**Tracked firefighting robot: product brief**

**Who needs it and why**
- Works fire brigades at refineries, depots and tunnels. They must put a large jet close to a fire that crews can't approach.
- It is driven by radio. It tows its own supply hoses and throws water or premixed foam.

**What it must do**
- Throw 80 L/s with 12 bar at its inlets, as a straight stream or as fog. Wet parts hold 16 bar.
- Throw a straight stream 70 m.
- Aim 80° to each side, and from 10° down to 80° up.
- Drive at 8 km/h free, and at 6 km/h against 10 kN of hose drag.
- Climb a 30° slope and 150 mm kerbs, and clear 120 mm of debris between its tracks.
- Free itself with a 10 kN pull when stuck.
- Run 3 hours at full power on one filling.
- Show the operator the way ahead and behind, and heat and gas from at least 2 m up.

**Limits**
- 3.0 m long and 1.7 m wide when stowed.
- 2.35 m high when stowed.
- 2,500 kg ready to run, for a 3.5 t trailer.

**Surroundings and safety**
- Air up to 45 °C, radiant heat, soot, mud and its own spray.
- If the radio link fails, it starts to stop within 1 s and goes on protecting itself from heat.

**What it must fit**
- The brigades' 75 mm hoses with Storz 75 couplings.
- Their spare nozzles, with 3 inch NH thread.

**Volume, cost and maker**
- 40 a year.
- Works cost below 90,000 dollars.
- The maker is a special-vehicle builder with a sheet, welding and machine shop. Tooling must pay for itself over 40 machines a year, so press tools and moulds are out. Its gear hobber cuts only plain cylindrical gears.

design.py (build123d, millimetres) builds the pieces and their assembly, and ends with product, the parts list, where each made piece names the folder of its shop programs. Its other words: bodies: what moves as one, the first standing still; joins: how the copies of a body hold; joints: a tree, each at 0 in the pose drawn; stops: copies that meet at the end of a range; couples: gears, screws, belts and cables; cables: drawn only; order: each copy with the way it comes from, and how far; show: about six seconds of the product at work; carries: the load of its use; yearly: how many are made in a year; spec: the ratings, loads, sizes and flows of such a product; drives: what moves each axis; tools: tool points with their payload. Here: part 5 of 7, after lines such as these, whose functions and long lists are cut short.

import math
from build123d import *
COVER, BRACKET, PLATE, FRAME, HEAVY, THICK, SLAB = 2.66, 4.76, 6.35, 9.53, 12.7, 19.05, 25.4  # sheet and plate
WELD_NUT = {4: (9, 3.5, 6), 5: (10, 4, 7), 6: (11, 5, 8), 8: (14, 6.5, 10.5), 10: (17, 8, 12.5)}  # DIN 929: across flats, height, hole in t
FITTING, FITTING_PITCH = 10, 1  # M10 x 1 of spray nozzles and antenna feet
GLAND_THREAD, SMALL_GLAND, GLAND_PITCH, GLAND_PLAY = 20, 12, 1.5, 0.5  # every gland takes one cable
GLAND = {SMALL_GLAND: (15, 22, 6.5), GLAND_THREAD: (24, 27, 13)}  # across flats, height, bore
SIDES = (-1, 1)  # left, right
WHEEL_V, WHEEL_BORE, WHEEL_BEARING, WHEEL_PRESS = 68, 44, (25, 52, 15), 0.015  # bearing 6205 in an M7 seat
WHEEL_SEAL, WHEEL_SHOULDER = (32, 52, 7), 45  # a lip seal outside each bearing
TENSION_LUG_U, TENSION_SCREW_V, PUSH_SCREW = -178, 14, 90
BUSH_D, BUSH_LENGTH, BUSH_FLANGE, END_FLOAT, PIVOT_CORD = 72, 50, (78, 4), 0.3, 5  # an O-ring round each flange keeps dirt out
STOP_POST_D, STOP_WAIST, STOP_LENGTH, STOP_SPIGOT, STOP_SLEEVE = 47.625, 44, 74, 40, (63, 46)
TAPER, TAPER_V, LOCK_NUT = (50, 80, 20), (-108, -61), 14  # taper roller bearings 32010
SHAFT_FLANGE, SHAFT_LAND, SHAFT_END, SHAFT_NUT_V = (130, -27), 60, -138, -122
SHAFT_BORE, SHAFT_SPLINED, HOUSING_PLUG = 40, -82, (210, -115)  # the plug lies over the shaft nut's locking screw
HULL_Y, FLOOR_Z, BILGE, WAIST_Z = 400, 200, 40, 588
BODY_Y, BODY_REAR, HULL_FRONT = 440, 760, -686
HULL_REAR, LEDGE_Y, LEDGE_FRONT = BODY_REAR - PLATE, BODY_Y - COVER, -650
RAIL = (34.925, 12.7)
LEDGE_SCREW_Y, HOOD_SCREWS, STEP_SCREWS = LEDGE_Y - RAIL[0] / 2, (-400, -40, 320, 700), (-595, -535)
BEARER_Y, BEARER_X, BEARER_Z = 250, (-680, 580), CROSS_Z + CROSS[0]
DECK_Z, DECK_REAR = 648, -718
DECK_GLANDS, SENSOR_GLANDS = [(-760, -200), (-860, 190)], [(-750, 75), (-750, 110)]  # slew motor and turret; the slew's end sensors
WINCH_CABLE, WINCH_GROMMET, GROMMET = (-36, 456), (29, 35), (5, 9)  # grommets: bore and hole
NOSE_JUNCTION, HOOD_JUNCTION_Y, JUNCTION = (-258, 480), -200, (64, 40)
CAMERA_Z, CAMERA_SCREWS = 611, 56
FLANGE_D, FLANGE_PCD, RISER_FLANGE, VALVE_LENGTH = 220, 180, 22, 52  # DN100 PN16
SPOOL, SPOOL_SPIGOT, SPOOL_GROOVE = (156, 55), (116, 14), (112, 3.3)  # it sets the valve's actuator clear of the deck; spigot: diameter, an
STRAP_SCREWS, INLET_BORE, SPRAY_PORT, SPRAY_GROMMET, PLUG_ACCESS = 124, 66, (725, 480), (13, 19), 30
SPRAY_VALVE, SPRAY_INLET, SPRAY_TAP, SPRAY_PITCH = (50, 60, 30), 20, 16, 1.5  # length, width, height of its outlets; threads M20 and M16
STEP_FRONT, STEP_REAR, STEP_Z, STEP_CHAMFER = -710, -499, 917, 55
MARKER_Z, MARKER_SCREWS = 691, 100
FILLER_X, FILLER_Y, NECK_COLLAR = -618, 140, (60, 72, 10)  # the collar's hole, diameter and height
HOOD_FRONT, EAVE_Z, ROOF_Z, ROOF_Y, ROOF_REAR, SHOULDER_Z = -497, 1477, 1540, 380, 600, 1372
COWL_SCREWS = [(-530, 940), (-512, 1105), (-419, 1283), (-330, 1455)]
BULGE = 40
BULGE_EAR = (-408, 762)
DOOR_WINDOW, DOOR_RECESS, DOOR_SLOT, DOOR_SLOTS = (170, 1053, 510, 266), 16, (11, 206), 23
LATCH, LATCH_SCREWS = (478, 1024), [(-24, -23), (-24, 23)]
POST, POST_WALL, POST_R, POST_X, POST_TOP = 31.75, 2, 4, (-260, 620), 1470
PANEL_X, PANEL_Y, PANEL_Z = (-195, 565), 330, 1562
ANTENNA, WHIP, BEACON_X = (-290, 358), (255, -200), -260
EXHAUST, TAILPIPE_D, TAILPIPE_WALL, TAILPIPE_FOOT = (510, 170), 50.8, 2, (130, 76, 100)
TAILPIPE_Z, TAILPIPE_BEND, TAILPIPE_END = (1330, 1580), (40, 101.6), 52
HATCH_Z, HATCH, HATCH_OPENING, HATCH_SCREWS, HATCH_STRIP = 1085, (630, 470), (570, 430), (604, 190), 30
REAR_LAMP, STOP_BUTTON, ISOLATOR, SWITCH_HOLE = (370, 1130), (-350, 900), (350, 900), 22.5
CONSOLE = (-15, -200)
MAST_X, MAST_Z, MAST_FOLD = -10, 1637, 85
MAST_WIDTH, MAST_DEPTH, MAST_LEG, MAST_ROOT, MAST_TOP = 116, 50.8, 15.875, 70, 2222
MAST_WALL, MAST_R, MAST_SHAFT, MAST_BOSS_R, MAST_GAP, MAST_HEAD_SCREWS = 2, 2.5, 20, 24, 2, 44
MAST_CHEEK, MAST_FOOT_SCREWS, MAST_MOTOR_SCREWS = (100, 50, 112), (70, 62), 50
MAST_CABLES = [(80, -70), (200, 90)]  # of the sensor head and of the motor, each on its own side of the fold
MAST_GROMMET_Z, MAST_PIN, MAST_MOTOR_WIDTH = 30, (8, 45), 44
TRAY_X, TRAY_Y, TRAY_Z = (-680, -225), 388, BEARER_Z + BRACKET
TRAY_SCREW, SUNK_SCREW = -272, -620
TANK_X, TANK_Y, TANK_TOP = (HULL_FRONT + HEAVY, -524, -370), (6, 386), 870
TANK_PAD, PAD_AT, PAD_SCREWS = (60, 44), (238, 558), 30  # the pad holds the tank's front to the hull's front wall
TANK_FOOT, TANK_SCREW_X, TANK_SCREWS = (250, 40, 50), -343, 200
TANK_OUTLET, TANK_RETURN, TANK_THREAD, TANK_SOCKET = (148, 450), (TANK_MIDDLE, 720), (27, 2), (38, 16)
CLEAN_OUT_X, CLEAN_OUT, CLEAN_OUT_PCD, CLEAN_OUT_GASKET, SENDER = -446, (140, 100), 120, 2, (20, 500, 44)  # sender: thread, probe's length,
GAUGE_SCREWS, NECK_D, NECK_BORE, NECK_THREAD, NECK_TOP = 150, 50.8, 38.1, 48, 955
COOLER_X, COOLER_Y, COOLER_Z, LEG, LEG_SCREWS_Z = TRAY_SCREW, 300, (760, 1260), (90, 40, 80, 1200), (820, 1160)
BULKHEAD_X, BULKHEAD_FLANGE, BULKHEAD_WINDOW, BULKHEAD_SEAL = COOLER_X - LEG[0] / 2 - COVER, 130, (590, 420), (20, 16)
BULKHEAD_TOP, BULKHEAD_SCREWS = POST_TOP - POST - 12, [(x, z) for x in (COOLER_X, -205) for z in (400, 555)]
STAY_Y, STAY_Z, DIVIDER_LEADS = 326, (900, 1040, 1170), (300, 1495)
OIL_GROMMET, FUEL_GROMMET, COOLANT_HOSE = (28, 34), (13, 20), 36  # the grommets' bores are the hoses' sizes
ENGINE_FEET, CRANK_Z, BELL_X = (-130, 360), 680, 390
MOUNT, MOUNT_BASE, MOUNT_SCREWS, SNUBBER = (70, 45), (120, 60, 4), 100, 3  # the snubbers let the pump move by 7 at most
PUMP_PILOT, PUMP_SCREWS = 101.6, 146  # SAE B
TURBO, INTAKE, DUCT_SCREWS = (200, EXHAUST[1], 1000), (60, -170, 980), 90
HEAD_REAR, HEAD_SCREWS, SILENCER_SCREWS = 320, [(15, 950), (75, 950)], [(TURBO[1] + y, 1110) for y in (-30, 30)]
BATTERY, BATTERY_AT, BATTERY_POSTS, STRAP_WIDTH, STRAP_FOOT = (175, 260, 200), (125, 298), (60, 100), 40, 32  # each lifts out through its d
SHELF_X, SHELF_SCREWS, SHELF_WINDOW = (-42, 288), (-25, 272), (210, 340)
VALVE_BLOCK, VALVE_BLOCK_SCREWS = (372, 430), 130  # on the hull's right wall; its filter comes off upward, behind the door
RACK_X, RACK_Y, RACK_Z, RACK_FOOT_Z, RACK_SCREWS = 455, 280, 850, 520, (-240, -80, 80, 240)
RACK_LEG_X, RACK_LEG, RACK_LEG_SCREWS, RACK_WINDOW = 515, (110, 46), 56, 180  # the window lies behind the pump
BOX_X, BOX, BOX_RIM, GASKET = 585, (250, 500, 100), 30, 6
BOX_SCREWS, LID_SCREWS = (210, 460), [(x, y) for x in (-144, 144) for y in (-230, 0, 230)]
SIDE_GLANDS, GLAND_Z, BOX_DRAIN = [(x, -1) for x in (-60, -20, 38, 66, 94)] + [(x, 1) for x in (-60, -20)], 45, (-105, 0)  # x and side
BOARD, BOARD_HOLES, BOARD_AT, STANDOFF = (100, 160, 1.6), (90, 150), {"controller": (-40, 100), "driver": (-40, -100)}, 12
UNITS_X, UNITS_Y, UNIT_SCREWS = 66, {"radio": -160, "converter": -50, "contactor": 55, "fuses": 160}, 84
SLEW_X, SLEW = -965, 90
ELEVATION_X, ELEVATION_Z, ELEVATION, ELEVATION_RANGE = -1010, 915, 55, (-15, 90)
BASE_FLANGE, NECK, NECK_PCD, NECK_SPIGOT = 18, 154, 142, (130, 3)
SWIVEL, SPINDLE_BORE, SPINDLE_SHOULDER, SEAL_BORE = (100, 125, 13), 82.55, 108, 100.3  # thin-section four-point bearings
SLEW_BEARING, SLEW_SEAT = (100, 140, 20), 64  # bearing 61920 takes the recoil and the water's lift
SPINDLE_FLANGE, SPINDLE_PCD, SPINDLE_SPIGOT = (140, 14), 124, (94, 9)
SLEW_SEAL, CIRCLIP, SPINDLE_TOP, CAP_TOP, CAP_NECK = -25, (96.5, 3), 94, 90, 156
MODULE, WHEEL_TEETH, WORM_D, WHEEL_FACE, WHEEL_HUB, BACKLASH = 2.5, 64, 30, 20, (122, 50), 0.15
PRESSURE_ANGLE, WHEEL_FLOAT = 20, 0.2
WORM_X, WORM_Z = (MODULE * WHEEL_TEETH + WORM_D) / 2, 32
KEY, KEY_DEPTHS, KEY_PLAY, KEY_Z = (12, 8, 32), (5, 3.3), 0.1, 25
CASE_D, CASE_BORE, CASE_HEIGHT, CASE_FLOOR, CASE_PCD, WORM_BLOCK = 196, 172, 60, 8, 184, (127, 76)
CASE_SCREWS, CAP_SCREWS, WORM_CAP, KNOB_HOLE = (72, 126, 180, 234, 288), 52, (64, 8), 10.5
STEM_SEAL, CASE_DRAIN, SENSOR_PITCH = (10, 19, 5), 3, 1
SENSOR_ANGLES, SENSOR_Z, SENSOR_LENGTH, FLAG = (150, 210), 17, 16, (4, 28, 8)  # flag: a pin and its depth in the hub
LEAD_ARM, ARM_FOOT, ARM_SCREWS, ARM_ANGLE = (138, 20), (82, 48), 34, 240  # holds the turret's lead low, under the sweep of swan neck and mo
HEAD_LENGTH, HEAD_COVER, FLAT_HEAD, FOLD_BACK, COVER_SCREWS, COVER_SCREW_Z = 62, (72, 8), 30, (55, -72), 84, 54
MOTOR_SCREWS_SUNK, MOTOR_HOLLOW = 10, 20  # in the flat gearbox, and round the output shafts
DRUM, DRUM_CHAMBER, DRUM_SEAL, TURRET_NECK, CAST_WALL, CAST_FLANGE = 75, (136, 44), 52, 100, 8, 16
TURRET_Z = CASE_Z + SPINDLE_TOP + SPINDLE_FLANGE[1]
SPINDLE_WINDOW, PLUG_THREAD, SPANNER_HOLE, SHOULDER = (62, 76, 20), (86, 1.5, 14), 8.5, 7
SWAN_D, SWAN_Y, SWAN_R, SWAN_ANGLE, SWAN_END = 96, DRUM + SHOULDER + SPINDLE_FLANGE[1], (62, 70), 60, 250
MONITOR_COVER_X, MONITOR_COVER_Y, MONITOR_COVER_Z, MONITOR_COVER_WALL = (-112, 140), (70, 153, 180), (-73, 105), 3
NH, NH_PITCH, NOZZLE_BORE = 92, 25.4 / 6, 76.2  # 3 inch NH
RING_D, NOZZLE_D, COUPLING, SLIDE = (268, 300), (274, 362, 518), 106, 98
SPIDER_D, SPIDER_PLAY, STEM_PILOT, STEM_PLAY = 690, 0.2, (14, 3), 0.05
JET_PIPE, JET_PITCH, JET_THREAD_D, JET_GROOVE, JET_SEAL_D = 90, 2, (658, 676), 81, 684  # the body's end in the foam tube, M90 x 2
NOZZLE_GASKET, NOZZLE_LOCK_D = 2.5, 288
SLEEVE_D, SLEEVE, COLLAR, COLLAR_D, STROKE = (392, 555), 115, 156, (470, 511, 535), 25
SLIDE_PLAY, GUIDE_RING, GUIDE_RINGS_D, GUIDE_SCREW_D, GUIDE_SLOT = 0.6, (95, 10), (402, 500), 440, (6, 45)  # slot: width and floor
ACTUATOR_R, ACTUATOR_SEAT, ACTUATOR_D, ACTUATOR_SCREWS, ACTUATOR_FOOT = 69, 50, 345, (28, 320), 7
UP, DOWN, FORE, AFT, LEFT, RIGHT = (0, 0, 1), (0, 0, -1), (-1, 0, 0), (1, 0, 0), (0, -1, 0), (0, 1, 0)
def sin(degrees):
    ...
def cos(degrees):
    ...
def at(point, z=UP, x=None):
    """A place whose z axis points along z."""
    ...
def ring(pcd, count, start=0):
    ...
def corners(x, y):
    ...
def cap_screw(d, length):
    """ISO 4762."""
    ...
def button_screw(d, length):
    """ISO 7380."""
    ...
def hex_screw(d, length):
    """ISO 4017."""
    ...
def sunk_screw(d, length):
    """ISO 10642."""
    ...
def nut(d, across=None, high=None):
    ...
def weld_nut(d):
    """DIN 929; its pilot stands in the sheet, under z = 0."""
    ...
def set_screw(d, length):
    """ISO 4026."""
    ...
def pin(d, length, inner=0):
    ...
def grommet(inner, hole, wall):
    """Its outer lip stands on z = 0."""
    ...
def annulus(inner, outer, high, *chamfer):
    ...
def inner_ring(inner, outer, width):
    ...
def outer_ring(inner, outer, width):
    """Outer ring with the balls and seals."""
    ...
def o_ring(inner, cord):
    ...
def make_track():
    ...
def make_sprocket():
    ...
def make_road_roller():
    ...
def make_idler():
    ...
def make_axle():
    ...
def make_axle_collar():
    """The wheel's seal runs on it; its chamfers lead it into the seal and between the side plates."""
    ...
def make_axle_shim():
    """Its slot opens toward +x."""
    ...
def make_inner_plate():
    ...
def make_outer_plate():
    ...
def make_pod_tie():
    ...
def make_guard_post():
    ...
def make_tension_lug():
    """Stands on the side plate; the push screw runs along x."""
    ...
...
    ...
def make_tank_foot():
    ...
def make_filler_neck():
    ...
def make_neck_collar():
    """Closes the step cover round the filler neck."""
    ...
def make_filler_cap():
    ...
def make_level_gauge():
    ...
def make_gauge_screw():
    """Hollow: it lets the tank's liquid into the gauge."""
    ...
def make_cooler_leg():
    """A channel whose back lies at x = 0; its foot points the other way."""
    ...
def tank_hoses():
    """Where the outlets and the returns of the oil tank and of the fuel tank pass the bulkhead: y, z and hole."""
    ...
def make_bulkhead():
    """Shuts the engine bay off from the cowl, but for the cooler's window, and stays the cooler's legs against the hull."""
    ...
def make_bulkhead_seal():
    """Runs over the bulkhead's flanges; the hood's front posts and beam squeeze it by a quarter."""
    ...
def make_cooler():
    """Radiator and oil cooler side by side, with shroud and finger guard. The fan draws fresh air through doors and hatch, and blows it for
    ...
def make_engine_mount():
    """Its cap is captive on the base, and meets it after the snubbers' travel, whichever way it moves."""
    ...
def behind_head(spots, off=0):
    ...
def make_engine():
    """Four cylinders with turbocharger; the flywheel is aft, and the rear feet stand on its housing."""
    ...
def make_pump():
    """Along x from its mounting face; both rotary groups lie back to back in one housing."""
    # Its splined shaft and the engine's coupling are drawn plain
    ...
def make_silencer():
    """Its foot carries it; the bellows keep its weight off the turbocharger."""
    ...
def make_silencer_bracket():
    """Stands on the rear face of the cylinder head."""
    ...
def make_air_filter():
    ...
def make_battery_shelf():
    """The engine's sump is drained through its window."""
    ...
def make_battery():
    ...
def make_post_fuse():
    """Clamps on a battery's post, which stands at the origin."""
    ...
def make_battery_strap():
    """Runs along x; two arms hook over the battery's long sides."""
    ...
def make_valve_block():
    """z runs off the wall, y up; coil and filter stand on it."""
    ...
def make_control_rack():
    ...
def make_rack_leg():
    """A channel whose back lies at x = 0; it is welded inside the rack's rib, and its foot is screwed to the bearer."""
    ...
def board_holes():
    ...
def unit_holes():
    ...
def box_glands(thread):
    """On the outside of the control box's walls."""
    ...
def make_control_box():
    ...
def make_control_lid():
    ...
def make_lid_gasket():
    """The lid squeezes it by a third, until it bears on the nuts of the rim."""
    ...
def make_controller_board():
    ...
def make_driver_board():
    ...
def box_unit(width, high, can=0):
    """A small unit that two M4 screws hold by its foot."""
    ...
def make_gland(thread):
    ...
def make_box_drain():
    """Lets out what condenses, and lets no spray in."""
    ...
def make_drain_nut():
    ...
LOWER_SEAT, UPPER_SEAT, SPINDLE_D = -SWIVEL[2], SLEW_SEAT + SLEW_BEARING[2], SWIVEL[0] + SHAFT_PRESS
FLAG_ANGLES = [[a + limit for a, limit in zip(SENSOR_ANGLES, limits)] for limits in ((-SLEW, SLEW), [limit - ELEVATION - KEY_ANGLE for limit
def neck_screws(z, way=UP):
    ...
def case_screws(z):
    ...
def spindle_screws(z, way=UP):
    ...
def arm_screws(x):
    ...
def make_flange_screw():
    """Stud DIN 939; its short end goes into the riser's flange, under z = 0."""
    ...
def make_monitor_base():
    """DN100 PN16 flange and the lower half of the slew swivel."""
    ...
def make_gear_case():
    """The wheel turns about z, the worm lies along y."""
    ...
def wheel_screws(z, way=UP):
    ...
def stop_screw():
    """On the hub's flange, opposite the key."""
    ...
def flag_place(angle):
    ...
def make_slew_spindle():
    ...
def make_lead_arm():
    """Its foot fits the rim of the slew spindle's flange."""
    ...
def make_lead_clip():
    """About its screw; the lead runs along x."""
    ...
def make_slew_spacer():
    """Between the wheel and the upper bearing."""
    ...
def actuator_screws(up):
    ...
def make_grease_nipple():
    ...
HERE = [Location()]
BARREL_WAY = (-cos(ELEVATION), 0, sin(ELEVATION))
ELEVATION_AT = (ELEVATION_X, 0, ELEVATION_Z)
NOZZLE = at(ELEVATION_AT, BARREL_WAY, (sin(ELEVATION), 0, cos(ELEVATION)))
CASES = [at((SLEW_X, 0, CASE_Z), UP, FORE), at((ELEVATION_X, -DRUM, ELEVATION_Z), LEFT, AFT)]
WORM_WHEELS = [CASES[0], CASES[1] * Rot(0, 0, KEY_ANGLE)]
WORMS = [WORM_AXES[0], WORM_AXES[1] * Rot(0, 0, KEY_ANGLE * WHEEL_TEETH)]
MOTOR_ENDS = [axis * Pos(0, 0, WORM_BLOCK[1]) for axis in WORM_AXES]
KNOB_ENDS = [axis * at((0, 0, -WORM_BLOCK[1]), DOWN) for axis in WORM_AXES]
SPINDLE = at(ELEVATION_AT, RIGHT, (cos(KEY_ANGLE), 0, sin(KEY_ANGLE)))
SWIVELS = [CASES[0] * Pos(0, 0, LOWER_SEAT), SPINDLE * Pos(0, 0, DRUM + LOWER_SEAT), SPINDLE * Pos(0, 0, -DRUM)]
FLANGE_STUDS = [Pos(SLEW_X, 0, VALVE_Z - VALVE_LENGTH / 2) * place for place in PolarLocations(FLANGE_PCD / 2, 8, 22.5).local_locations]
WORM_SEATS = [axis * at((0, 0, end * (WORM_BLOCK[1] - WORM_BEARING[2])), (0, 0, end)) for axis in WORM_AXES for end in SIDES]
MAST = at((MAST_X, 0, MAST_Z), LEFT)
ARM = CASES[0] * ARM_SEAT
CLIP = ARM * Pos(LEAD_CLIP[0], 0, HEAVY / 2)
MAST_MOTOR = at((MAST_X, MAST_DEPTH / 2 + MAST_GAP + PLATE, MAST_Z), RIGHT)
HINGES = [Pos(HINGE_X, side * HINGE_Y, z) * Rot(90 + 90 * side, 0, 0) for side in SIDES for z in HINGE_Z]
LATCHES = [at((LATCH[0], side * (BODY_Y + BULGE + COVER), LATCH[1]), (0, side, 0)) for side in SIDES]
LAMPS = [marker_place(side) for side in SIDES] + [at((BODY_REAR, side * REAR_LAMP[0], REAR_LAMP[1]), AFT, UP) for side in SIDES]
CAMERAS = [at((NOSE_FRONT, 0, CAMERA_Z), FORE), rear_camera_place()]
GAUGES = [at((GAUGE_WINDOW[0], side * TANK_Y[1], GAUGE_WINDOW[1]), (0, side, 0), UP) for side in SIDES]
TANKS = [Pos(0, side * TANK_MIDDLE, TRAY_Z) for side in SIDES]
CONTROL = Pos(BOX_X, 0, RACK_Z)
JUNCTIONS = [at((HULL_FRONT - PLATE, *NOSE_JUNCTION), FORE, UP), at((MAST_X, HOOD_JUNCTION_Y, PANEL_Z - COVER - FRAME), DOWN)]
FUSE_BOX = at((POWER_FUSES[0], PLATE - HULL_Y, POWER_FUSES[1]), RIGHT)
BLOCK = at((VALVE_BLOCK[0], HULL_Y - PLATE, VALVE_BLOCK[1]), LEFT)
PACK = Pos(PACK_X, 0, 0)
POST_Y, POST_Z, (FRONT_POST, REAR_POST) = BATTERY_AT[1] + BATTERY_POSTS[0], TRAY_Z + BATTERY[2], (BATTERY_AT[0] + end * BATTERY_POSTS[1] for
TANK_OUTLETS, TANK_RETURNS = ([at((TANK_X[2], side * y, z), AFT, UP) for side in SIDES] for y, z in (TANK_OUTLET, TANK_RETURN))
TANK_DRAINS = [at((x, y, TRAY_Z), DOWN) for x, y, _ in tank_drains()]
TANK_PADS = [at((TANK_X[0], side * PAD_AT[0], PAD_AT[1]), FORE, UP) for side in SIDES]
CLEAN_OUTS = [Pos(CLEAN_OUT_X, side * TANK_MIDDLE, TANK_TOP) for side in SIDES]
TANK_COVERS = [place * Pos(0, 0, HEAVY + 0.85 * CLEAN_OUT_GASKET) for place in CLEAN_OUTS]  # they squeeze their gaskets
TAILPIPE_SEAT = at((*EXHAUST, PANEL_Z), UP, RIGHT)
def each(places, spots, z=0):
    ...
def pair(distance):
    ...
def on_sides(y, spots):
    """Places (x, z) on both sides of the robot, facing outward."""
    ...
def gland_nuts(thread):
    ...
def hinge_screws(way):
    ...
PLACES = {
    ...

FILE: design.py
    "Shelf screw": [Pos(x, side * BEARER_Y, TRAY_Z) for x in SHELF_SCREWS for side in SIDES],
    "Tank front": TANKS[:1],
    "Tank front right": TANKS[1:],
    "Tank back": TANKS[:1],
    "Tank back right": TANKS[1:],
    "Tank foot": [tank * Pos(TANK_X[2], 0, 0) for tank in TANKS],
    "Tank pad": TANK_PADS,
    "Pad screw": each(TANK_PADS, pair(PAD_SCREWS), HEAVY + PLATE),
    "Tank ring": CLEAN_OUTS,
    "Tank gasket": each(CLEAN_OUTS, [(0, 0)], HEAVY),
    "Tank cover": TANK_COVERS,
    "Tank cover screw": each(TANK_COVERS, ring(CLEAN_OUT_PCD, 6, 30), PLATE),
    "Level sender": each(TANK_COVERS, [(0, 0)], PLATE),
    "Filler neck": [Pos(FILLER_X, side * FILLER_Y, TANK_TOP) for side in SIDES],
    "Neck collar": [Pos(FILLER_X, side * FILLER_Y, STEP_Z) for side in SIDES],
    "Filler cap": [Pos(FILLER_X, side * FILLER_Y, NECK_TOP) for side in SIDES],
    "Tank socket": [mouth for mouths in zip(TANK_OUTLETS, TANK_RETURNS, TANK_DRAINS) for mouth in mouths],
    "Tank plug": each(TANK_DRAINS, [(0, 0)], TANK_SOCKET[1]),
    "Oil cock": each(TANK_OUTLETS[:1], [(0, 0)], TANK_SOCKET[1]),
    "Fuel cock": each(TANK_OUTLETS[1:], [(0, 0)], TANK_SOCKET[1]),
    "Oil nipple": each(TANK_RETURNS[:1], [(0, 0)], TANK_SOCKET[1]),
    "Fuel nipple": each(TANK_RETURNS[1:], [(0, 0)], TANK_SOCKET[1]),
    "Level gauge": GAUGES,
    "Gauge screw": each(GAUGES, pair(GAUGE_SCREWS), 8),
    "Tank screw": [Pos(TANK_SCREW_X, y, TRAY_Z + BRACKET) for y in TANK_SCREWS_Y],
    "Cooler leg": [at((COOLER_X, side * COOLER_Y, TRAY_Z), UP, (0, side, 0)) for side in SIDES],
    "Leg screw": [Pos(TRAY_SCREW, side * BEARER_Y, TRAY_Z + BRACKET) for side in SIDES],
    "Cooler": [Pos(COOLER_X, 0, 0)],
    "Cooler screw": on_sides(COOLER_Y + BRACKET, [(COOLER_X, z) for z in LEG_SCREWS_Z]),
    "Bulkhead": HERE,
    "Bulkhead screw": [at((x, side * (HULL_Y - PLATE - COVER), z), (0, -side, 0)) for side in SIDES for x, z in BULKHEAD_SCREWS],
    "Stay screw": [at((BULKHEAD_X, side * STAY_Y, z), FORE) for side in SIDES for z in STAY_Z],
    "Bulkhead seal": [Pos(POST_X[0], 0, 0)],
    "Oil grommet": [at((BULKHEAD_X + COVER, y, z), AFT) for y, z, _ in tank_hoses()[:3]],
    "Fuel grommet": [at((BULKHEAD_X + COVER, y, z), AFT) for y, z, _ in tank_hoses()[3:]],
    "Engine mount": [PACK * Pos(x, side * BEARER_Y, BEARER_Z) for x in ENGINE_FEET for side in SIDES],
    "Mount screw": [Pos(x, side * BEARER_Y, BEARER_Z + MOUNT_BASE[2]) for x in MOUNT_SCREWS_X for side in SIDES],
    "Engine": [PACK],
    "Engine screw": [PACK * Pos(x, side * BEARER_Y, BEARER_Z + MOUNT[1] + 12) for x in ENGINE_FEET for side in SIDES],
    "Pump": [PACK * Pos(BELL_X, 0, CRANK_Z)],
    "Pump screw": [PACK * at((BELL_X + 16, side * PUMP_SCREWS / 2, CRANK_Z), AFT) for side in SIDES],
    "Silencer bracket": [PACK],
    "Bracket screw": [PACK * place for place in behind_head(HEAD_SCREWS, PLATE)],
    "Silencer screw": [PACK * place for place in behind_head(SILENCER_SCREWS, PLATE)],
    "Silencer": [PACK * Pos(*TURBO)],
    "Air filter": [PACK * Pos(*INTAKE)],
    "Duct screw": each([PACK * Pos(*TURBO), PACK * Pos(*INTAKE)], pair(DUCT_SCREWS), 10),
    "Valve block": [BLOCK],
    "Block screw": each([BLOCK], pair(VALVE_BLOCK_SCREWS), 12),
    "Battery": [at((BATTERY_AT[0], side * BATTERY_AT[1], TRAY_Z), UP, (0, -side, 0)) for side in SIDES],
    "Battery strap": [Pos(BATTERY_AT[0], side * BATTERY_AT[1], TRAY_Z) for side in SIDES],
    "Battery screw": [Pos(x, y, TRAY_Z + COVER) for x, y in BATTERY_SCREWS],
    "Post fuse": [at((REAR_POST, POST_Y, POST_Z), UP, LEFT)],
    "Power fuses": [FUSE_BOX],
    # control box
    "Control rack": HERE,
    "Rack leg": [at((RACK_LEG_X, side * (RACK_Y - BRACKET), BEARER_Z), UP, (0, -side, 0)) for side in SIDES],
    "Rack screw": [at((BODY_REAR, y, RACK_FOOT_Z + 25), AFT) for y in RACK_SCREWS],
    "Rack foot screw": [Pos(x, side * BEARER_Y, BEARER_Z + BRACKET) for x in RACK_FEET_X for side in SIDES],
    "Control box": [CONTROL],

    "Box screw": each([CONTROL], corners(*BOX_SCREWS), COVER),
    "Standoff": each([CONTROL], board_holes()),
    "Controller board": each([CONTROL], [BOARD_AT["controller"]], STANDOFF),
    "Driver board": each([CONTROL], [BOARD_AT["driver"]], STANDOFF),
    "Board screw": each([CONTROL], board_holes(), STANDOFF + BOARD[2]),
    "Radio": each([CONTROL], [(UNITS_X, UNITS_Y["radio"])], COVER),
    "Converter": each([CONTROL], [(UNITS_X, UNITS_Y["converter"])], COVER),
    "Contactor": each([CONTROL], [(UNITS_X, UNITS_Y["contactor"])], COVER),
    "Fuse block": each([CONTROL], [(UNITS_X, UNITS_Y["fuses"])], COVER),
    "Unit screw": each([CONTROL], unit_holes(), COVER + 3.5),
    "Box gland": [CONTROL * place for place in box_glands(GLAND_THREAD)],
    "Gland nut": gland_nuts(GLAND_THREAD) + [at((x, y, PANEL_Z - COVER), DOWN) for x, y in MAST_CABLES],
    "Small gland": [CONTROL * place for place in box_glands(SMALL_GLAND)],
    "Small gland nut": gland_nuts(SMALL_GLAND),
    "Box drain": [CONTROL * at((*BOX_DRAIN, 0), DOWN)],
    "Drain nut": [CONTROL * Pos(*BOX_DRAIN, COVER)],
    "Junction box": JUNCTIONS,
    "Junction screw": each([*JUNCTIONS, FUSE_BOX], pair(UNIT_SCREWS), 3.5),
    "Lid gasket": [CONTROL * Pos(0, 0, BOX[2])],
    "Control lid": [CONTROL * Pos(0, 0, BOX[2] + WELD_NUT[5][1])],
    "Lid screw": each([CONTROL], LID_SCREWS, BOX[2] + WELD_NUT[5][1] + COVER),
    "Deck gland": [Pos(x, y, DECK_Z) for x, y in DECK_GLANDS],
    "Sensor gland": [Pos(x, y, DECK_Z) for x, y in SENSOR_GLANDS],
    "Roof gland": [Pos(x, y, PANEL_Z) for x, y in MAST_CABLES],
    # covers
    "Step cover": HERE,
    "Step end": HERE,
    "Step end right": HERE,
    "Step rail": [Pos(0, side * LEDGE_SCREW_Y, WAIST_Z) for side in SIDES],
    "Step screw": [Pos(x, side * LEDGE_SCREW_Y, WAIST_Z + RAIL[1]) for side in SIDES for x in STEP_SCREWS],
    "Hood side": [Pos(0, y, 0) for y in (0, 2 * BODY_Y - COVER)],
    "Hood bulge": HERE,
    "Hood bulge right": HERE,
    "Bulge gusset": [Pos(0, side * BODY_Y, BULGE_EAR[1] + COVER / 2) * Rot(90 - 90 * side, 0, 0) for side in SIDES],
    "Roof": HERE,
    "Roof panel": HERE,
    "Mast pad": [Pos(MAST_X, 0, PANEL_Z - COVER - FRAME)],
    "Rear panel": HERE,
    "Hatch strip": [at((BODY_REAR - COVER, y, HATCH_Z), FORE) for y, _ in pair(HATCH_SCREWS[0])],
    "Rear hatch": HERE,
    "Hatch screw": [at((BODY_REAR + COVER, y, z), AFT) for y, z in hatch_screws()],
    "Hood rail": [Pos(0, side * LEDGE_SCREW_Y, WAIST_Z) for side in SIDES],
    "Hood post": [Pos(x, side * (LEDGE_Y - POST / 2), WAIST_Z + RAIL[1]) for side in SIDES for x in POST_X],
    "Hood beam": [at((x, POST - LEDGE_Y, POST_TOP - POST / 2), RIGHT) for x in POST_X],
    "Hood divider": HERE,
    "Divider grommet": [at((POST_X[0] - POST / 2, y, z), AFT) for y, z in both_sides([DIVIDER_LEADS])],
    "Hood screw": [at((x, side * LEDGE_SCREW_Y, WAIST_Z - PLATE), DOWN) for side in SIDES for x in HOOD_SCREWS],
    "Cowl": HERE,
    "Cowl screw": on_sides(BODY_Y + COVER, COWL_SCREWS),
    "Door": [Pos(0, y, 0) for y in (0, 2 * (BODY_Y + BULGE) + COVER)],
    "Door grille": [at((DOOR_WINDOW[0], side * (BODY_Y + BULGE), DOOR_WINDOW[1]), (0, -side, 0)) for side in SIDES],
    "Hinge fixed": HINGES,
    "Hinge moving": HINGES,
    "Frame hinge screw": on_sides(BODY_Y + BULGE + 4, hinge_screws(-1)),
    "Door hinge screw": on_sides(BODY_Y + BULGE + COVER + 4, hinge_screws(1)),
    "Latch": LATCHES,
    "Latch cam": LATCHES,
    "Latch screw": each(LATCHES, LATCH_SCREWS, 4),
    "Lamp": LAMPS,
    "Lamp screw": each(LAMPS, pair(MARKER_SCREWS), 4),
    "Camera": CAMERAS,
    "Camera screw": each(CAMERAS, pair(CAMERA_SCREWS), 4),
    "Stop button": [at((BODY_REAR, *STOP_BUTTON), AFT)],
    "Isolator": [at((BODY_REAR, *ISOLATOR), AFT)],
    "Panel nut": [at((BODY_REAR - COVER, *spot), FORE) for spot in (STOP_BUTTON, ISOLATOR)],
    "Antenna": [Pos(ANTENNA[0], side * ANTENNA[1], ROOF_Z) for side in SIDES],
    "Whip": [Pos(*WHIP, PANEL_Z)],
    "Beacon": [Pos(BEACON_X, 0, ROOF_Z)],
    "Console": [Pos(*CONSOLE, PANEL_Z)],
    "Tailpipe": [Pos(*EXHAUST, TAILPIPE_Z[0])],
    "Tailpipe flange": [TAILPIPE_SEAT],
    "Tailpipe screw": each([TAILPIPE_SEAT], pair(TAILPIPE_FOOT[2]), COVER),
    # mast
    "Mast cheek": [at((MAST_X, side * (MAST_DEPTH / 2 + MAST_GAP), PANEL_Z), UP, (0, side, 0)) for side in SIDES],
    "Mast bush": [at((MAST_X, side * (MAST_DEPTH / 2 + MAST_GAP), MAST_Z), (0, -side, 0)) for side in SIDES],
    "Mast foot screw": [Pos(x, y, PANEL_Z + PLATE) for x, y in mast_screws()],
    "Mast root": [MAST],
    "Mast leg": [Pos(MAST_X + end * (MAST_WIDTH - MAST_LEG) / 2, 0, MAST_Z + MAST_ROOT) for end in SIDES],
    "Mast grommet": [at((MAST_X + end * (MAST_WIDTH - MAST_LEG) / 2, -MAST_DEPTH / 2, MAST_Z + MAST_ROOT + MAST_GROMMET_Z), LEFT) for end in SIDES],
    "Mast top": [Pos(MAST_X, 0, MAST_TOP - FRAME)],
    "Sensor head": [Pos(MAST_X, 0, MAST_TOP)],
    "Head screw": each([at((MAST_X, 0, MAST_TOP - FRAME), DOWN)], pair(MAST_HEAD_SCREWS)),
    "Mast motor": [MAST_MOTOR],
    "Mast motor shaft": [MAST_MOTOR],
    "Mast motor screw": each([MAST_MOTOR], corners(MAST_MOTOR_SCREWS, MAST_MOTOR_SCREWS), MAST_MOTOR_WIDTH),
    "Mast pin": [MAST * at((MAST_PIN[1] / 2, 0, 0), FORE)],
    # monitor
    "Monitor base": CASES[:1],
    "Flange screw": FLANGE_STUDS,
    "Flange nut": [stud * Pos(0, 0, VALVE_LENGTH + SPOOL[1] + PLATE + BASE_FLANGE) * Rot(0, 0, 90) for stud in FLANGE_STUDS],
    "Gear case": CASES,
    "Case screw": [case * place for case in CASES for place in neck_screws(CASE_FLOOR)],
    "Swivel bearing inner": SWIVELS,
    "Swivel bearing outer": SWIVELS,
    "Slew bearing inner": [CASES[0] * Pos(0, 0, SLEW_SEAT)],
    "Slew bearing outer": [CASES[0] * Pos(0, 0, SLEW_SEAT)],
    "Slew spindle": CASES[:1],
    "Slew spacer": [CASES[0] * Pos(0, 0, WHEEL_HUB[1])],
    "Lead arm": [ARM],
    "Arm screw": [ARM * place for place in arm_screws(ARM_FOOT[0])],
    "Lead clip": [CLIP],
    "Clip screw": [CLIP * Pos(0, 0, 2)],
    "Slew cap": CASES[:1],
    "Slew cap screw": [CASES[0] * place for place in case_screws(CASE_HEIGHT + 8)],
    "Circlip": [CASES[0] * Pos(0, 0, LOWER_SEAT - CIRCLIP[1])],
    "Dirt seal": [CASES[0] * at((0, 0, SPINDLE_TOP), DOWN), SPINDLE * at((0, 0, DRUM + SHOULDER), DOWN)],
    "Swivel seal": [CASES[0] * Pos(0, 0, SLEW_SEAL)] + [SPINDLE * Pos(0, 0, side * DRUM_SEAL) for side in SIDES],
    "Spigot seal": [Pos(SLEW_X, 0, TURRET_Z + SPINDLE_SPIGOT[1] / 2), SPINDLE * Pos(0, 0, SWAN_Y + SPINDLE_SPIGOT[1] / 2)],
    "Spindle screw": [CASES[0] * place for place in spindle_screws(SPINDLE_TOP, DOWN)] + [SPINDLE * place for place in spindle_screws(DRUM + SHOULDER, DOWN)],
    "Worm wheel": WORM_WHEELS,
    "Wheel hub": WORM_WHEELS,
    "Rim screw": [wheel * place for wheel in WORM_WHEELS for place in wheel_screws(WORM_Z - WHEEL_FACE / 2, DOWN)],
    "Stop screw": [WORM_WHEELS[0] * stop_screw()],
    "Flag": [wheel * flag_place(a) * Pos(0, 0, -FLAG[2]) for wheel, angles in zip(WORM_WHEELS, FLAG_ANGLES) for a in angles],
    "Key": [wheel * at((SWIVEL[0] / 2 - KEY_DEPTHS[0], 0, KEY_Z), AFT, UP) for wheel in WORM_WHEELS],
    "Worm": WORMS,
    "Worm bearing inner": WORM_SEATS,
    "Worm bearing outer": WORM_SEATS,
    "Worm cap": KNOB_ENDS,
    "Worm cap screw": each(KNOB_ENDS, ring(CAP_SCREWS, 4, 45), WORM_CAP[1]),
    "Stem seal": each(KNOB_ENDS, [(0, 0)], WORM_CAP[1] - STEM_SEAL[2]),
    "Knob": KNOB_ENDS,
    "Slew motor": MOTOR_ENDS[:1],
    "Slew motor shaft": [WORMS[0] * Pos(0, 0, WORM_BLOCK[1])],
    "Head cover": [MOTOR_ENDS[0] * Pos(0, 0, HEAD_LENGTH)],
    "Slew motor screw": each(MOTOR_ENDS[:1], ring(CAP_SCREWS, 4, 45), HEAD_LENGTH + HEAD_COVER[1]),
    "Elevation motor": MOTOR_ENDS[1:],
    "Elevation motor shaft": [WORMS[1] * Pos(0, 0, WORM_BLOCK[1])],
    "Elevation motor screw": each(MOTOR_ENDS[1:], ring(CAP_SCREWS, 4, 45), FLAT_HEAD - MOTOR_SCREWS_SUNK),
    "Limit sensor": [case * Rot(0, 0, a) * at((CASE_D / 2, 0, SENSOR_Z), AFT) for case in CASES for a in SENSOR_ANGLES],
    "Case nipple": [case * at((WORM_BLOCK[0], 0, WORM_Z), AFT) for case in CASES],
    "Turret": [Pos(SLEW_X, 0, TURRET_Z)],
    "Elevation spindle": [SPINDLE],
    "Spindle plug": [CASES[1] * Pos(0, 0, WHEEL_HUB[1] + WHEEL_FLOAT)],
    "Plug seal": [CASES[1] * Pos(0, 0, WHEEL_HUB[1] + WHEEL_FLOAT - PLUG_THREAD[2] - 11)],
    "Case lid": [CASES[1] * Pos(0, 0, CASE_HEIGHT)],
    "Case lid screw": [CASES[1] * place for place in case_screws(CASE_HEIGHT + PLATE)],
    "Monitor cover": [Pos(*ELEVATION_AT)],
    "Cover screw": [Pos(*ELEVATION_AT) * at((MONITOR_COVER_X[1], -DRUM - COVER_SCREW_Z, side * COVER_SCREWS / 2), AFT) for side in SIDES],
    "Swan neck": [at(ELEVATION_AT, (-sin(ELEVATION), 0, -cos(ELEVATION)), BARREL_WAY)],
    "Outlet ring": [NOZZLE],
    "Nozzle gasket": [NOZZLE * Pos(0, 0, RING_D[1])],
    "Spider": [NOZZLE * Pos(0, 0, SPIDER_D)],
    "Baffle": [NOZZLE],
    "Baffle screw": [NOZZLE * at((0, 0, SPIDER_D), DOWN)],
    "Orifice": [NOZZLE],
    "Orifice seal": [NOZZLE * Pos(0, 0, JET_SEAL_D)],
    "Nozzle body": [NOZZLE],
    "Nozzle lock": [NOZZLE * at((-NH / 2 - 6, 0, NOZZLE_LOCK_D), FORE)],
    "Sleeve seal": [NOZZLE * Pos(0, 0, NOZZLE_D[2] - 45)],
    "Guide ring": [NOZZLE * Pos(0, 0, d - GUIDE_RING[1] / 2) for d in GUIDE_RINGS_D],
    "Sleeve": [NOZZLE],
    "Guide screw": [NOZZLE * at((SLEEVE / 2, 0, GUIDE_SCREW_D), AFT)],
    "Foam tube": [NOZZLE],
    "Foam tip": [NOZZLE],
    "Actuator": [NOZZLE],
    "Actuator rod": [NOZZLE * Pos(ACTUATOR_R, 0, 0)],
    "Actuator screw": [NOZZLE * place for place in actuator_screws(4)],
    "Rod screw": [NOZZLE * Pos(ACTUATOR_R, 0, COLLAR_D[1])],
}


def copies(piece, places):
    return [piece.moved(place) for place in places]


if __name__ == "__main__":
    assembly = Compound(children=[
        *copies(make_hull_tub(), PLACES["Hull tub"]),  # Hull tub
        *copies(make_front_wall(), PLACES["Front wall"]),  # Front wall
        *copies(make_rear_wall(), PLACES["Rear wall"]),  # Rear wall
        *copies(make_cross_member(), PLACES["Cross member"]),  # Cross member
        *copies(make_bearer(), PLACES["Bearer"]),  # Bearer
        *copies(make_nose_side(), PLACES["Nose side"]),  # Nose side
        *copies(make_nose_front(), PLACES["Nose front"]),  # Nose front
        *copies(make_deck_bracket(), PLACES["Deck bracket"]),  # Deck bracket
        *copies(make_sill(), PLACES["Sill"]),  # Sill
        *copies(make_sill_right(), PLACES["Sill right"]),  # Sill right
        *copies(make_sill_bulge(), PLACES["Sill bulge"]),  # Sill bulge
        *copies(make_sill_bulge_right(), PLACES["Sill bulge right"]),  # Sill bulge right
        *copies(make_sill_spacer(), PLACES["Sill spacer"]),  # Sill spacer
        *copies(button_screw(6, 45), PLACES["Sill screw"]),  # Sill screw
        *copies(make_tow_eye(), PLACES["Tow eye"]),  # Tow eye
        *copies(make_deck(), PLACES["Deck"]),  # Deck
        *copies(button_screw(10, 25), PLACES["Deck screw"]),  # Deck screw
        *copies(weld_nut(4), PLACES["Weld nut M4"]),  # Weld nut M4
        *copies(weld_nut(5), PLACES["Weld nut M5"]),  # Weld nut M5
        *copies(weld_nut(6), PLACES["Weld nut M6"]),  # Weld nut M6
        *copies(weld_nut(8), PLACES["Weld nut M8"]),  # Weld nut M8
        *copies(weld_nut(10), PLACES["Weld nut M10"]),  # Weld nut M10
        *copies(weld_nut(FITTING), PLACES["Weld nut M10x1"]),  # Weld nut M10x1
        *copies(grommet(*WINCH_GROMMET, PLATE), PLACES["Winch grommet"]),  # Winch grommet
        *copies(grommet(*GROMMET, PLATE), PLACES["Probe grommet"]),  # Probe grommet
        *copies(grommet(*SPRAY_GROMMET, PLATE), PLACES["Spray grommet"]),  # Spray grommet
        *copies(make_port_grommet(), PLACES["Port grommet"]),  # Port grommet
        *copies(make_winch(), PLACES["Winch"]),  # Winch
        *copies(make_winch_drum(), PLACES["Winch drum"]),  # Winch drum
        *copies(hex_screw(10, 20), PLACES["Winch screw"]),  # Winch screw
        *copies(make_hook(), PLACES["Hook"]),  # Hook
        *copies(make_probe_foot(), PLACES["Probe foot"]),  # Probe foot
        *copies(make_probe_rod(), PLACES["Probe rod"]),  # Probe rod
        *copies(cap_screw(6, 16), PLACES["Probe screw"]),  # Probe screw
        *copies(make_probe_tip(), PLACES["Probe tip"]),  # Probe tip
        *copies(make_header(), PLACES["Header"]),  # Header
        *copies(make_water_box(), PLACES["Water box"]),  # Water box
        *copies(make_box_end(), PLACES["Box end"]),  # Box end
        *copies(make_water_pipe(), PLACES["Water pipe"]),  # Water pipe
        *copies(make_riser(), PLACES["Riser"]),  # Riser
        *copies(make_riser_flange(), PLACES["Riser flange"]),  # Riser flange
        *copies(make_inlet_socket(), PLACES["Inlet socket"]),  # Inlet socket
        *copies(make_coupling(), PLACES["Coupling"]),  # Coupling
        *copies(make_pipe_strap(), PLACES["Pipe strap"]),  # Pipe strap
        *copies(cap_screw(8, 12), PLACES["Strap screw"]),  # Strap screw
        *copies(make_main_valve(), PLACES["Main valve"]),  # Main valve
        *copies(make_valve_disc(), PLACES["Valve disc"]),  # Valve disc
        *copies(make_valve_spool(), PLACES["Valve spool"]),  # Valve spool
        *copies(o_ring(SPOOL_GROOVE[0], 2.5), PLACES["Spool seal"]),  # Spool seal
        *copies(set_screw(FITTING, 8), PLACES["Drain plug"]),  # Drain plug
        *copies(make_spray_valve(), PLACES["Spray valve"]),  # Spray valve
        *copies(hose_nipple(SPRAY_TAP, 10, 19, 10), PLACES["Spray tap"]),  # Spray tap
        *copies(make_spray_head(), PLACES["Spray head"]),  # Spray head
        *copies(make_spray_nozzle(), PLACES["Sill nozzle"]),  # Sill nozzle
        *copies(make_spray_nozzle(), PLACES["Track nozzle"]),  # Track nozzle
        *copies(make_spray_nozzle(), PLACES["Roof nozzle"]),  # Roof nozzle
        *copies(make_nozzle_elbow(), PLACES["Nozzle elbow"]),  # Nozzle elbow
        *copies(make_pivot_plate(), PLACES["Pivot plate"]),  # Pivot plate
        *copies(make_pivot_stub(), PLACES["Pivot stub"]),  # Pivot stub
        *copies(make_thrust_ring(), PLACES["Thrust ring"]),  # Thrust ring
        *copies(make_stop_post(), PLACES["Stop post"]),  # Stop post
        *copies(annulus(STOP_WAIST - 0.5, *STOP_SLEEVE), PLACES["Stop sleeve"]),  # Stop sleeve
        *copies(cap_screw(16, 50), PLACES["Pivot screw"]),  # Pivot screw
        *copies(make_pivot_doubler(), PLACES["Pivot doubler"]),  # Pivot doubler
        *copies(make_pivot_knee(), PLACES["Pivot knee"]),  # Pivot knee
        *copies(make_pivot_cap(), PLACES["Pivot cap"]),  # Pivot cap
        *copies(hex_screw(16, 40), PLACES["Cap screw"]),  # Cap screw
        *copies(make_pivot_hub(), PLACES["Pivot hub"]),  # Pivot hub
        *copies(make_inner_plate(), PLACES["Inner plate"]),  # Inner plate
        *copies(make_outer_plate(), PLACES["Outer plate"]),  # Outer plate
        *copies(make_pod_tie(), PLACES["Pod tie"]),  # Pod tie
        *copies(make_guard_post(), PLACES["Guard post"]),  # Guard post
        *copies(make_tension_lug(), PLACES["Tension lug"]),  # Tension lug
        *copies(make_stop_arm(), PLACES["Stop arm"]),  # Stop arm
        *copies(make_stop_shoe(), PLACES["Stop shoe"]),  # Stop shoe
        *copies(make_pivot_bush(), PLACES["Pivot bush"]),  # Pivot bush
        *copies(o_ring(BUSH_FLANGE[0], PIVOT_CORD), PLACES["Pivot seal"]),  # Pivot seal
        *copies(make_grease_nipple(), PLACES["Hub nipple"]),  # Hub nipple
        *copies(make_road_roller(), PLACES["Road roller"]),  # Road roller
        *copies(make_idler(), PLACES["Idler"]),  # Idler
        *copies(make_axle(), PLACES["Axle"]),  # Axle
        *copies(inner_ring(*WHEEL_BEARING), PLACES["Wheel bearing inner"]),  # Wheel bearing inner
        *copies(outer_ring(*WHEEL_BEARING), PLACES["Wheel bearing outer"]),  # Wheel bearing outer
        *copies(annulus(WHEEL_SEAL[0], WHEEL_SEAL[1] + 0.3, WHEEL_SEAL[2]), PLACES["Wheel seal"]),  # Wheel seal
        *copies(make_axle_collar(), PLACES["Axle collar"]),  # Axle collar
        *copies(make_axle_shim(), PLACES["Axle shim"]),  # Axle shim
        *copies(hex_screw(12, 40), PLACES["Axle screw"]),  # Axle screw
        *copies(make_tension_block(), PLACES["Tension block"]),  # Tension block
        *copies(hex_screw(12, 60), PLACES["Idler screw"]),  # Idler screw
        *copies(hex_screw(10, PUSH_SCREW), PLACES["Push screw"]),  # Push screw
        *copies(nut(10), PLACES["Lock nut"]),  # Lock nut
        *copies(make_drive_housing(), PLACES["Drive housing"]),  # Drive housing
        *copies(cap_screw(10, 30), PLACES["Housing screw"]),  # Housing screw
        *copies(set_screw(FITTING, 8), PLACES["Housing plug"]),  # Housing plug
        *copies(make_taper_cup(), PLACES["Taper cup"]),  # Taper cup
        *copies(make_taper_cone(), PLACES["Taper cone"]),  # Taper cone
        *copies(annulus(SHAFT_LAND, TAPER[1] + 0.3, 10), PLACES["Shaft seal"]),  # Shaft seal
        *copies(make_drive_shaft(), PLACES["Drive shaft"]),  # Drive shaft
        *copies(make_shaft_nut(), PLACES["Shaft nut"]),  # Shaft nut
        *copies(annulus(0, SHAFT_BORE + 0.3, 8), PLACES["Shaft plug"]),  # Shaft plug
        *copies(make_sprocket(), PLACES["Sprocket"]),  # Sprocket
        *copies(cap_screw(12, 40), PLACES["Sprocket screw"]),  # Sprocket screw
        *copies(make_track_motor(), PLACES["Track motor"]),  # Track motor
        *copies(make_track_motor_shaft(), PLACES["Track motor shaft"]),  # Track motor shaft
        *copies(cap_screw(12, 35), PLACES["Motor screw"]),  # Motor screw
        *copies(make_track(), PLACES["Track"]),  # Track
        *copies(make_guard(), PLACES["Guard"]),  # Guard
        *copies(make_guard_b(), PLACES["Guard b"]),  # Guard b
        *copies(make_guard_panel(), PLACES["Guard panel"]),  # Guard panel
        *copies(button_screw(10, 20), PLACES["Guard screw"]),  # Guard screw
        *copies(make_tank_tray(), PLACES["Tank tray"]),  # Tank tray
        *copies(make_battery_shelf(), PLACES["Battery shelf"]),  # Battery shelf
        *copies(sunk_screw(6, 12), PLACES["Sunk screw"]),  # Sunk screw
        *copies(cap_screw(10, 16), PLACES["Shelf screw"]),  # Shelf screw
        *copies(make_tank_front(), PLACES["Tank front"]),  # Tank front
        *copies(make_tank_front_right(), PLACES["Tank front right"]),  # Tank front right
        *copies(make_tank_back(), PLACES["Tank back"]),  # Tank back
        *copies(make_tank_back_right(), PLACES["Tank back right"]),  # Tank back right
        *copies(make_tank_foot(), PLACES["Tank foot"]),  # Tank foot
        *copies(make_tank_pad(), PLACES["Tank pad"]),  # Tank pad
        *copies(hex_screw(10, 16), PLACES["Pad screw"]),  # Pad screw
        *copies(make_tank_ring(), PLACES["Tank ring"]),  # Tank ring
        *copies(make_tank_gasket(), PLACES["Tank gasket"]),  # Tank gasket
        *copies(make_tank_cover(), PLACES["Tank cover"]),  # Tank cover
        *copies(cap_screw(6, 16), PLACES["Tank cover screw"]),  # Tank cover screw

        *copies(make_level_sender(), PLACES["Level sender"]),  # Level sender
        *copies(make_filler_neck(), PLACES["Filler neck"]),  # Filler neck
        *copies(make_neck_collar(), PLACES["Neck collar"]),  # Neck collar
        *copies(make_filler_cap(), PLACES["Filler cap"]),  # Filler cap
        *copies(annulus(TANK_THREAD[0], *TANK_SOCKET), PLACES["Tank socket"]),  # Tank socket
        *copies(make_tank_plug(), PLACES["Tank plug"]),  # Tank plug
        *copies(outlet_cock(20), PLACES["Oil cock"]),  # Oil cock
        *copies(outlet_cock(8), PLACES["Fuel cock"]),  # Fuel cock
        *copies(hose_nipple(TANK_THREAD[0], TANK_SOCKET[1], 32, 20), PLACES["Oil nipple"]),  # Oil nipple
        *copies(hose_nipple(TANK_THREAD[0], TANK_SOCKET[1], 32, 8), PLACES["Fuel nipple"]),  # Fuel nipple
        *copies(make_level_gauge(), PLACES["Level gauge"]),  # Level gauge
        *copies(make_gauge_screw(), PLACES["Gauge screw"]),  # Gauge screw
        *copies(cap_screw(8, 16), PLACES["Tank screw"]),  # Tank screw
        *copies(make_cooler_leg(), PLACES["Cooler leg"]),  # Cooler leg
        *copies(cap_screw(10, 20), PLACES["Leg screw"]),  # Leg screw
        *copies(make_cooler(), PLACES["Cooler"]),  # Cooler
        *copies(cap_screw(8, 16), PLACES["Cooler screw"]),  # Cooler screw
        *copies(make_bulkhead(), PLACES["Bulkhead"]),  # Bulkhead
        *copies(cap_screw(8, 10), PLACES["Bulkhead screw"]),  # Bulkhead screw
        *copies(cap_screw(6, 10), PLACES["Stay screw"]),  # Stay screw
        *copies(make_bulkhead_seal(), PLACES["Bulkhead seal"]),  # Bulkhead seal
        *copies(grommet(*OIL_GROMMET, COVER), PLACES["Oil grommet"]),  # Oil grommet
        *copies(grommet(*FUEL_GROMMET, COVER), PLACES["Fuel grommet"]),  # Fuel grommet
        *copies(make_engine_mount(), PLACES["Engine mount"]),  # Engine mount
        *copies(cap_screw(10, 16), PLACES["Mount screw"]),  # Mount screw
        *copies(make_engine(), PLACES["Engine"]),  # Engine
        *copies(cap_screw(10, 25), PLACES["Engine screw"]),  # Engine screw
        *copies(make_pump(), PLACES["Pump"]),  # Pump
        *copies(cap_screw(12, 35), PLACES["Pump screw"]),  # Pump screw
        *copies(make_silencer_bracket(), PLACES["Silencer bracket"]),  # Silencer bracket
        *copies(hex_screw(10, 20), PLACES["Bracket screw"]),  # Bracket screw
        *copies(hex_screw(8, 20), PLACES["Silencer screw"]),  # Silencer screw
        *copies(make_silencer(), PLACES["Silencer"]),  # Silencer
        *copies(make_air_filter(), PLACES["Air filter"]),  # Air filter
        *copies(hex_screw(8, 20), PLACES["Duct screw"]),  # Duct screw
        *copies(make_valve_block(), PLACES["Valve block"]),  # Valve block
        *copies(cap_screw(8, 20), PLACES["Block screw"]),  # Block screw
        *copies(make_battery(), PLACES["Battery"]),  # Battery
        *copies(make_battery_strap(), PLACES["Battery strap"]),  # Battery strap
        *copies(cap_screw(8, 16), PLACES["Battery screw"]),  # Battery screw
        *copies(make_post_fuse(), PLACES["Post fuse"]),  # Post fuse
        *copies(box_unit(90, 36), PLACES["Power fuses"]),  # Power fuses
        *copies(make_control_rack(), PLACES["Control rack"]),  # Control rack
        *copies(make_rack_leg(), PLACES["Rack leg"]),  # Rack leg
        *copies(hex_screw(8, 20), PLACES["Rack screw"]),  # Rack screw
        *copies(cap_screw(10, 16), PLACES["Rack foot screw"]),  # Rack foot screw
        *copies(make_control_box(), PLACES["Control box"]),  # Control box
        *copies(cap_screw(6, 12), PLACES["Box screw"]),  # Box screw
        *copies(annulus(3, 4.2, STANDOFF), PLACES["Standoff"]),  # Standoff
        *copies(make_controller_board(), PLACES["Controller board"]),  # Controller board
        *copies(make_driver_board(), PLACES["Driver board"]),  # Driver board
        *copies(cap_screw(3, 6), PLACES["Board screw"]),  # Board screw
        *copies(box_unit(90, 56), PLACES["Radio"]),  # Radio
        *copies(box_unit(74, 34), PLACES["Converter"]),  # Converter
        *copies(box_unit(60, 72, 56), PLACES["Contactor"]),  # Contactor
        *copies(box_unit(90, 40), PLACES["Fuse block"]),  # Fuse block
        *copies(cap_screw(4, 10), PLACES["Unit screw"]),  # Unit screw
        *copies(make_gland(GLAND_THREAD), PLACES["Box gland"]),  # Box gland
        *copies(nut(GLAND_THREAD, GLAND[GLAND_THREAD][0], 5), PLACES["Gland nut"]),  # Gland nut
        *copies(make_gland(SMALL_GLAND), PLACES["Small gland"]),  # Small gland
        *copies(nut(SMALL_GLAND, GLAND[SMALL_GLAND][0], 5), PLACES["Small gland nut"]),  # Small gland nut
        *copies(make_box_drain(), PLACES["Box drain"]),  # Box drain
        *copies(make_drain_nut(), PLACES["Drain nut"]),  # Drain nut
        *copies(box_unit(*JUNCTION), PLACES["Junction box"]),  # Junction box
        *copies(cap_screw(4, 10), PLACES["Junction screw"]),  # Junction screw
        *copies(make_lid_gasket(), PLACES["Lid gasket"]),  # Lid gasket
        *copies(make_control_lid(), PLACES["Control lid"]),  # Control lid
        *copies(cap_screw(5, 10), PLACES["Lid screw"]),  # Lid screw
        *copies(make_gland(GLAND_THREAD), PLACES["Deck gland"]),  # Deck gland
        *copies(make_gland(SMALL_GLAND), PLACES["Sensor gland"]),  # Sensor gland
        *copies(make_gland(GLAND_THREAD), PLACES["Roof gland"]),  # Roof gland
        *copies(make_step_cover(), PLACES["Step cover"]),  # Step cover
        *copies(make_step_end(), PLACES["Step end"]),  # Step end
        *copies(make_step_end_right(), PLACES["Step end right"]),  # Step end right
        *copies(make_step_rail(), PLACES["Step rail"]),  # Step rail
        *copies(cap_screw(6, 20), PLACES["Step screw"]),  # Step screw
        *copies(make_hood_side(), PLACES["Hood side"]),  # Hood side
        *copies(make_hood_bulge(), PLACES["Hood bulge"]),  # Hood bulge
        *copies(make_hood_bulge_right(), PLACES["Hood bulge right"]),  # Hood bulge right
        *copies(make_bulge_gusset(), PLACES["Bulge gusset"]),  # Bulge gusset
        *copies(make_roof(), PLACES["Roof"]),  # Roof
        *copies(make_roof_panel(), PLACES["Roof panel"]),  # Roof panel
        *copies(make_mast_pad(), PLACES["Mast pad"]),  # Mast pad
        *copies(make_rear_panel(), PLACES["Rear panel"]),  # Rear panel
        *copies(make_hatch_strip(), PLACES["Hatch strip"]),  # Hatch strip
        *copies(make_rear_hatch(), PLACES["Rear hatch"]),  # Rear hatch
        *copies(button_screw(6, 12), PLACES["Hatch screw"]),  # Hatch screw
        *copies(make_hood_rail(), PLACES["Hood rail"]),  # Hood rail
        *copies(make_hood_post(), PLACES["Hood post"]),  # Hood post
        *copies(make_hood_beam(), PLACES["Hood beam"]),  # Hood beam
        *copies(make_hood_divider(), PLACES["Hood divider"]),  # Hood divider
        *copies(grommet(*GROMMET, COVER), PLACES["Divider grommet"]),  # Divider grommet
        *copies(cap_screw(8, 16), PLACES["Hood screw"]),  # Hood screw
        *copies(make_cowl(), PLACES["Cowl"]),  # Cowl
        *copies(button_screw(6, 12), PLACES["Cowl screw"]),  # Cowl screw
        *copies(make_door(), PLACES["Door"]),  # Door
        *copies(make_door_grille(), PLACES["Door grille"]),  # Door grille
        *copies(make_hinge_fixed(), PLACES["Hinge fixed"]),  # Hinge fixed
        *copies(make_hinge_moving(), PLACES["Hinge moving"]),  # Hinge moving
        *copies(button_screw(5, 12), PLACES["Frame hinge screw"]),  # Frame hinge screw
        *copies(button_screw(5, 12), PLACES["Door hinge screw"]),  # Door hinge screw
        *copies(make_latch(), PLACES["Latch"]),  # Latch
        *copies(make_latch_cam(), PLACES["Latch cam"]),  # Latch cam
        *copies(button_screw(5, 12), PLACES["Latch screw"]),  # Latch screw
        *copies(make_lamp(), PLACES["Lamp"]),  # Lamp
        *copies(button_screw(4, 12), PLACES["Lamp screw"]),  # Lamp screw
        *copies(make_camera(), PLACES["Camera"]),  # Camera
        *copies(button_screw(4, 12), PLACES["Camera screw"]),  # Camera screw
        *copies(make_stop_button(), PLACES["Stop button"]),  # Stop button
        *copies(make_isolator(), PLACES["Isolator"]),  # Isolator
        *copies(nut(22, 27, 5), PLACES["Panel nut"]),  # Panel nut
        *copies(make_antenna(), PLACES["Antenna"]),  # Antenna
        *copies(make_whip(), PLACES["Whip"]),  # Whip
        *copies(make_beacon(), PLACES["Beacon"]),  # Beacon
        *copies(make_console(), PLACES["Console"]),  # Console
        *copies(make_tailpipe(), PLACES["Tailpipe"]),  # Tailpipe
        *copies(make_tailpipe_flange(), PLACES["Tailpipe flange"]),  # Tailpipe flange
        *copies(button_screw(6, 12), PLACES["Tailpipe screw"]),  # Tailpipe screw
        *copies(make_mast_cheek(), PLACES["Mast cheek"]),  # Mast cheek
        *copies(make_mast_bush(), PLACES["Mast bush"]),  # Mast bush
        *copies(cap_screw(8, 20), PLACES["Mast foot screw"]),  # Mast foot screw
        *copies(make_mast_root(), PLACES["Mast root"]),  # Mast root
        *copies(make_mast_leg(), PLACES["Mast leg"]),  # Mast leg
        *copies(grommet(*GROMMET, MAST_WALL), PLACES["Mast grommet"]),  # Mast grommet
        *copies(make_mast_top(), PLACES["Mast top"]),  # Mast top
        *copies(make_sensor_head(), PLACES["Sensor head"]),  # Sensor head
        *copies(cap_screw(6, 20), PLACES["Head screw"]),  # Head screw
        *copies(make_mast_motor(), PLACES["Mast motor"]),  # Mast motor
        *copies(make_mast_motor_shaft(), PLACES["Mast motor shaft"]),  # Mast motor shaft
        *copies(cap_screw(5, 50), PLACES["Mast motor screw"]),  # Mast motor screw
        *copies(pin(MAST_PIN[0] + 0.04, MAST_PIN[1], 5), PLACES["Mast pin"]),  # Mast pin
        *copies(make_monitor_base(), PLACES["Monitor base"]),  # Monitor base
        *copies(make_flange_screw(), PLACES["Flange screw"]),  # Flange screw
        *copies(nut(16), PLACES["Flange nut"]),  # Flange nut
        *copies(make_gear_case(), PLACES["Gear case"]),  # Gear case
        *copies(cap_screw(6, 20), PLACES["Case screw"]),  # Case screw
        *copies(inner_ring(*SWIVEL), PLACES["Swivel bearing inner"]),  # Swivel bearing inner
        *copies(outer_ring(*SWIVEL), PLACES["Swivel bearing outer"]),  # Swivel bearing outer
        *copies(inner_ring(*SLEW_BEARING), PLACES["Slew bearing inner"]),  # Slew bearing inner
        *copies(outer_ring(*SLEW_BEARING), PLACES["Slew bearing outer"]),  # Slew bearing outer
        *copies(make_slew_spindle(), PLACES["Slew spindle"]),  # Slew spindle
        *copies(make_slew_spacer(), PLACES["Slew spacer"]),  # Slew spacer
        *copies(make_lead_arm(), PLACES["Lead arm"]),  # Lead arm
        *copies(cap_screw(5, 25), PLACES["Arm screw"]),  # Arm screw
        *copies(make_lead_clip(), PLACES["Lead clip"]),  # Lead clip
        *copies(cap_screw(5, 12), PLACES["Clip screw"]),  # Clip screw
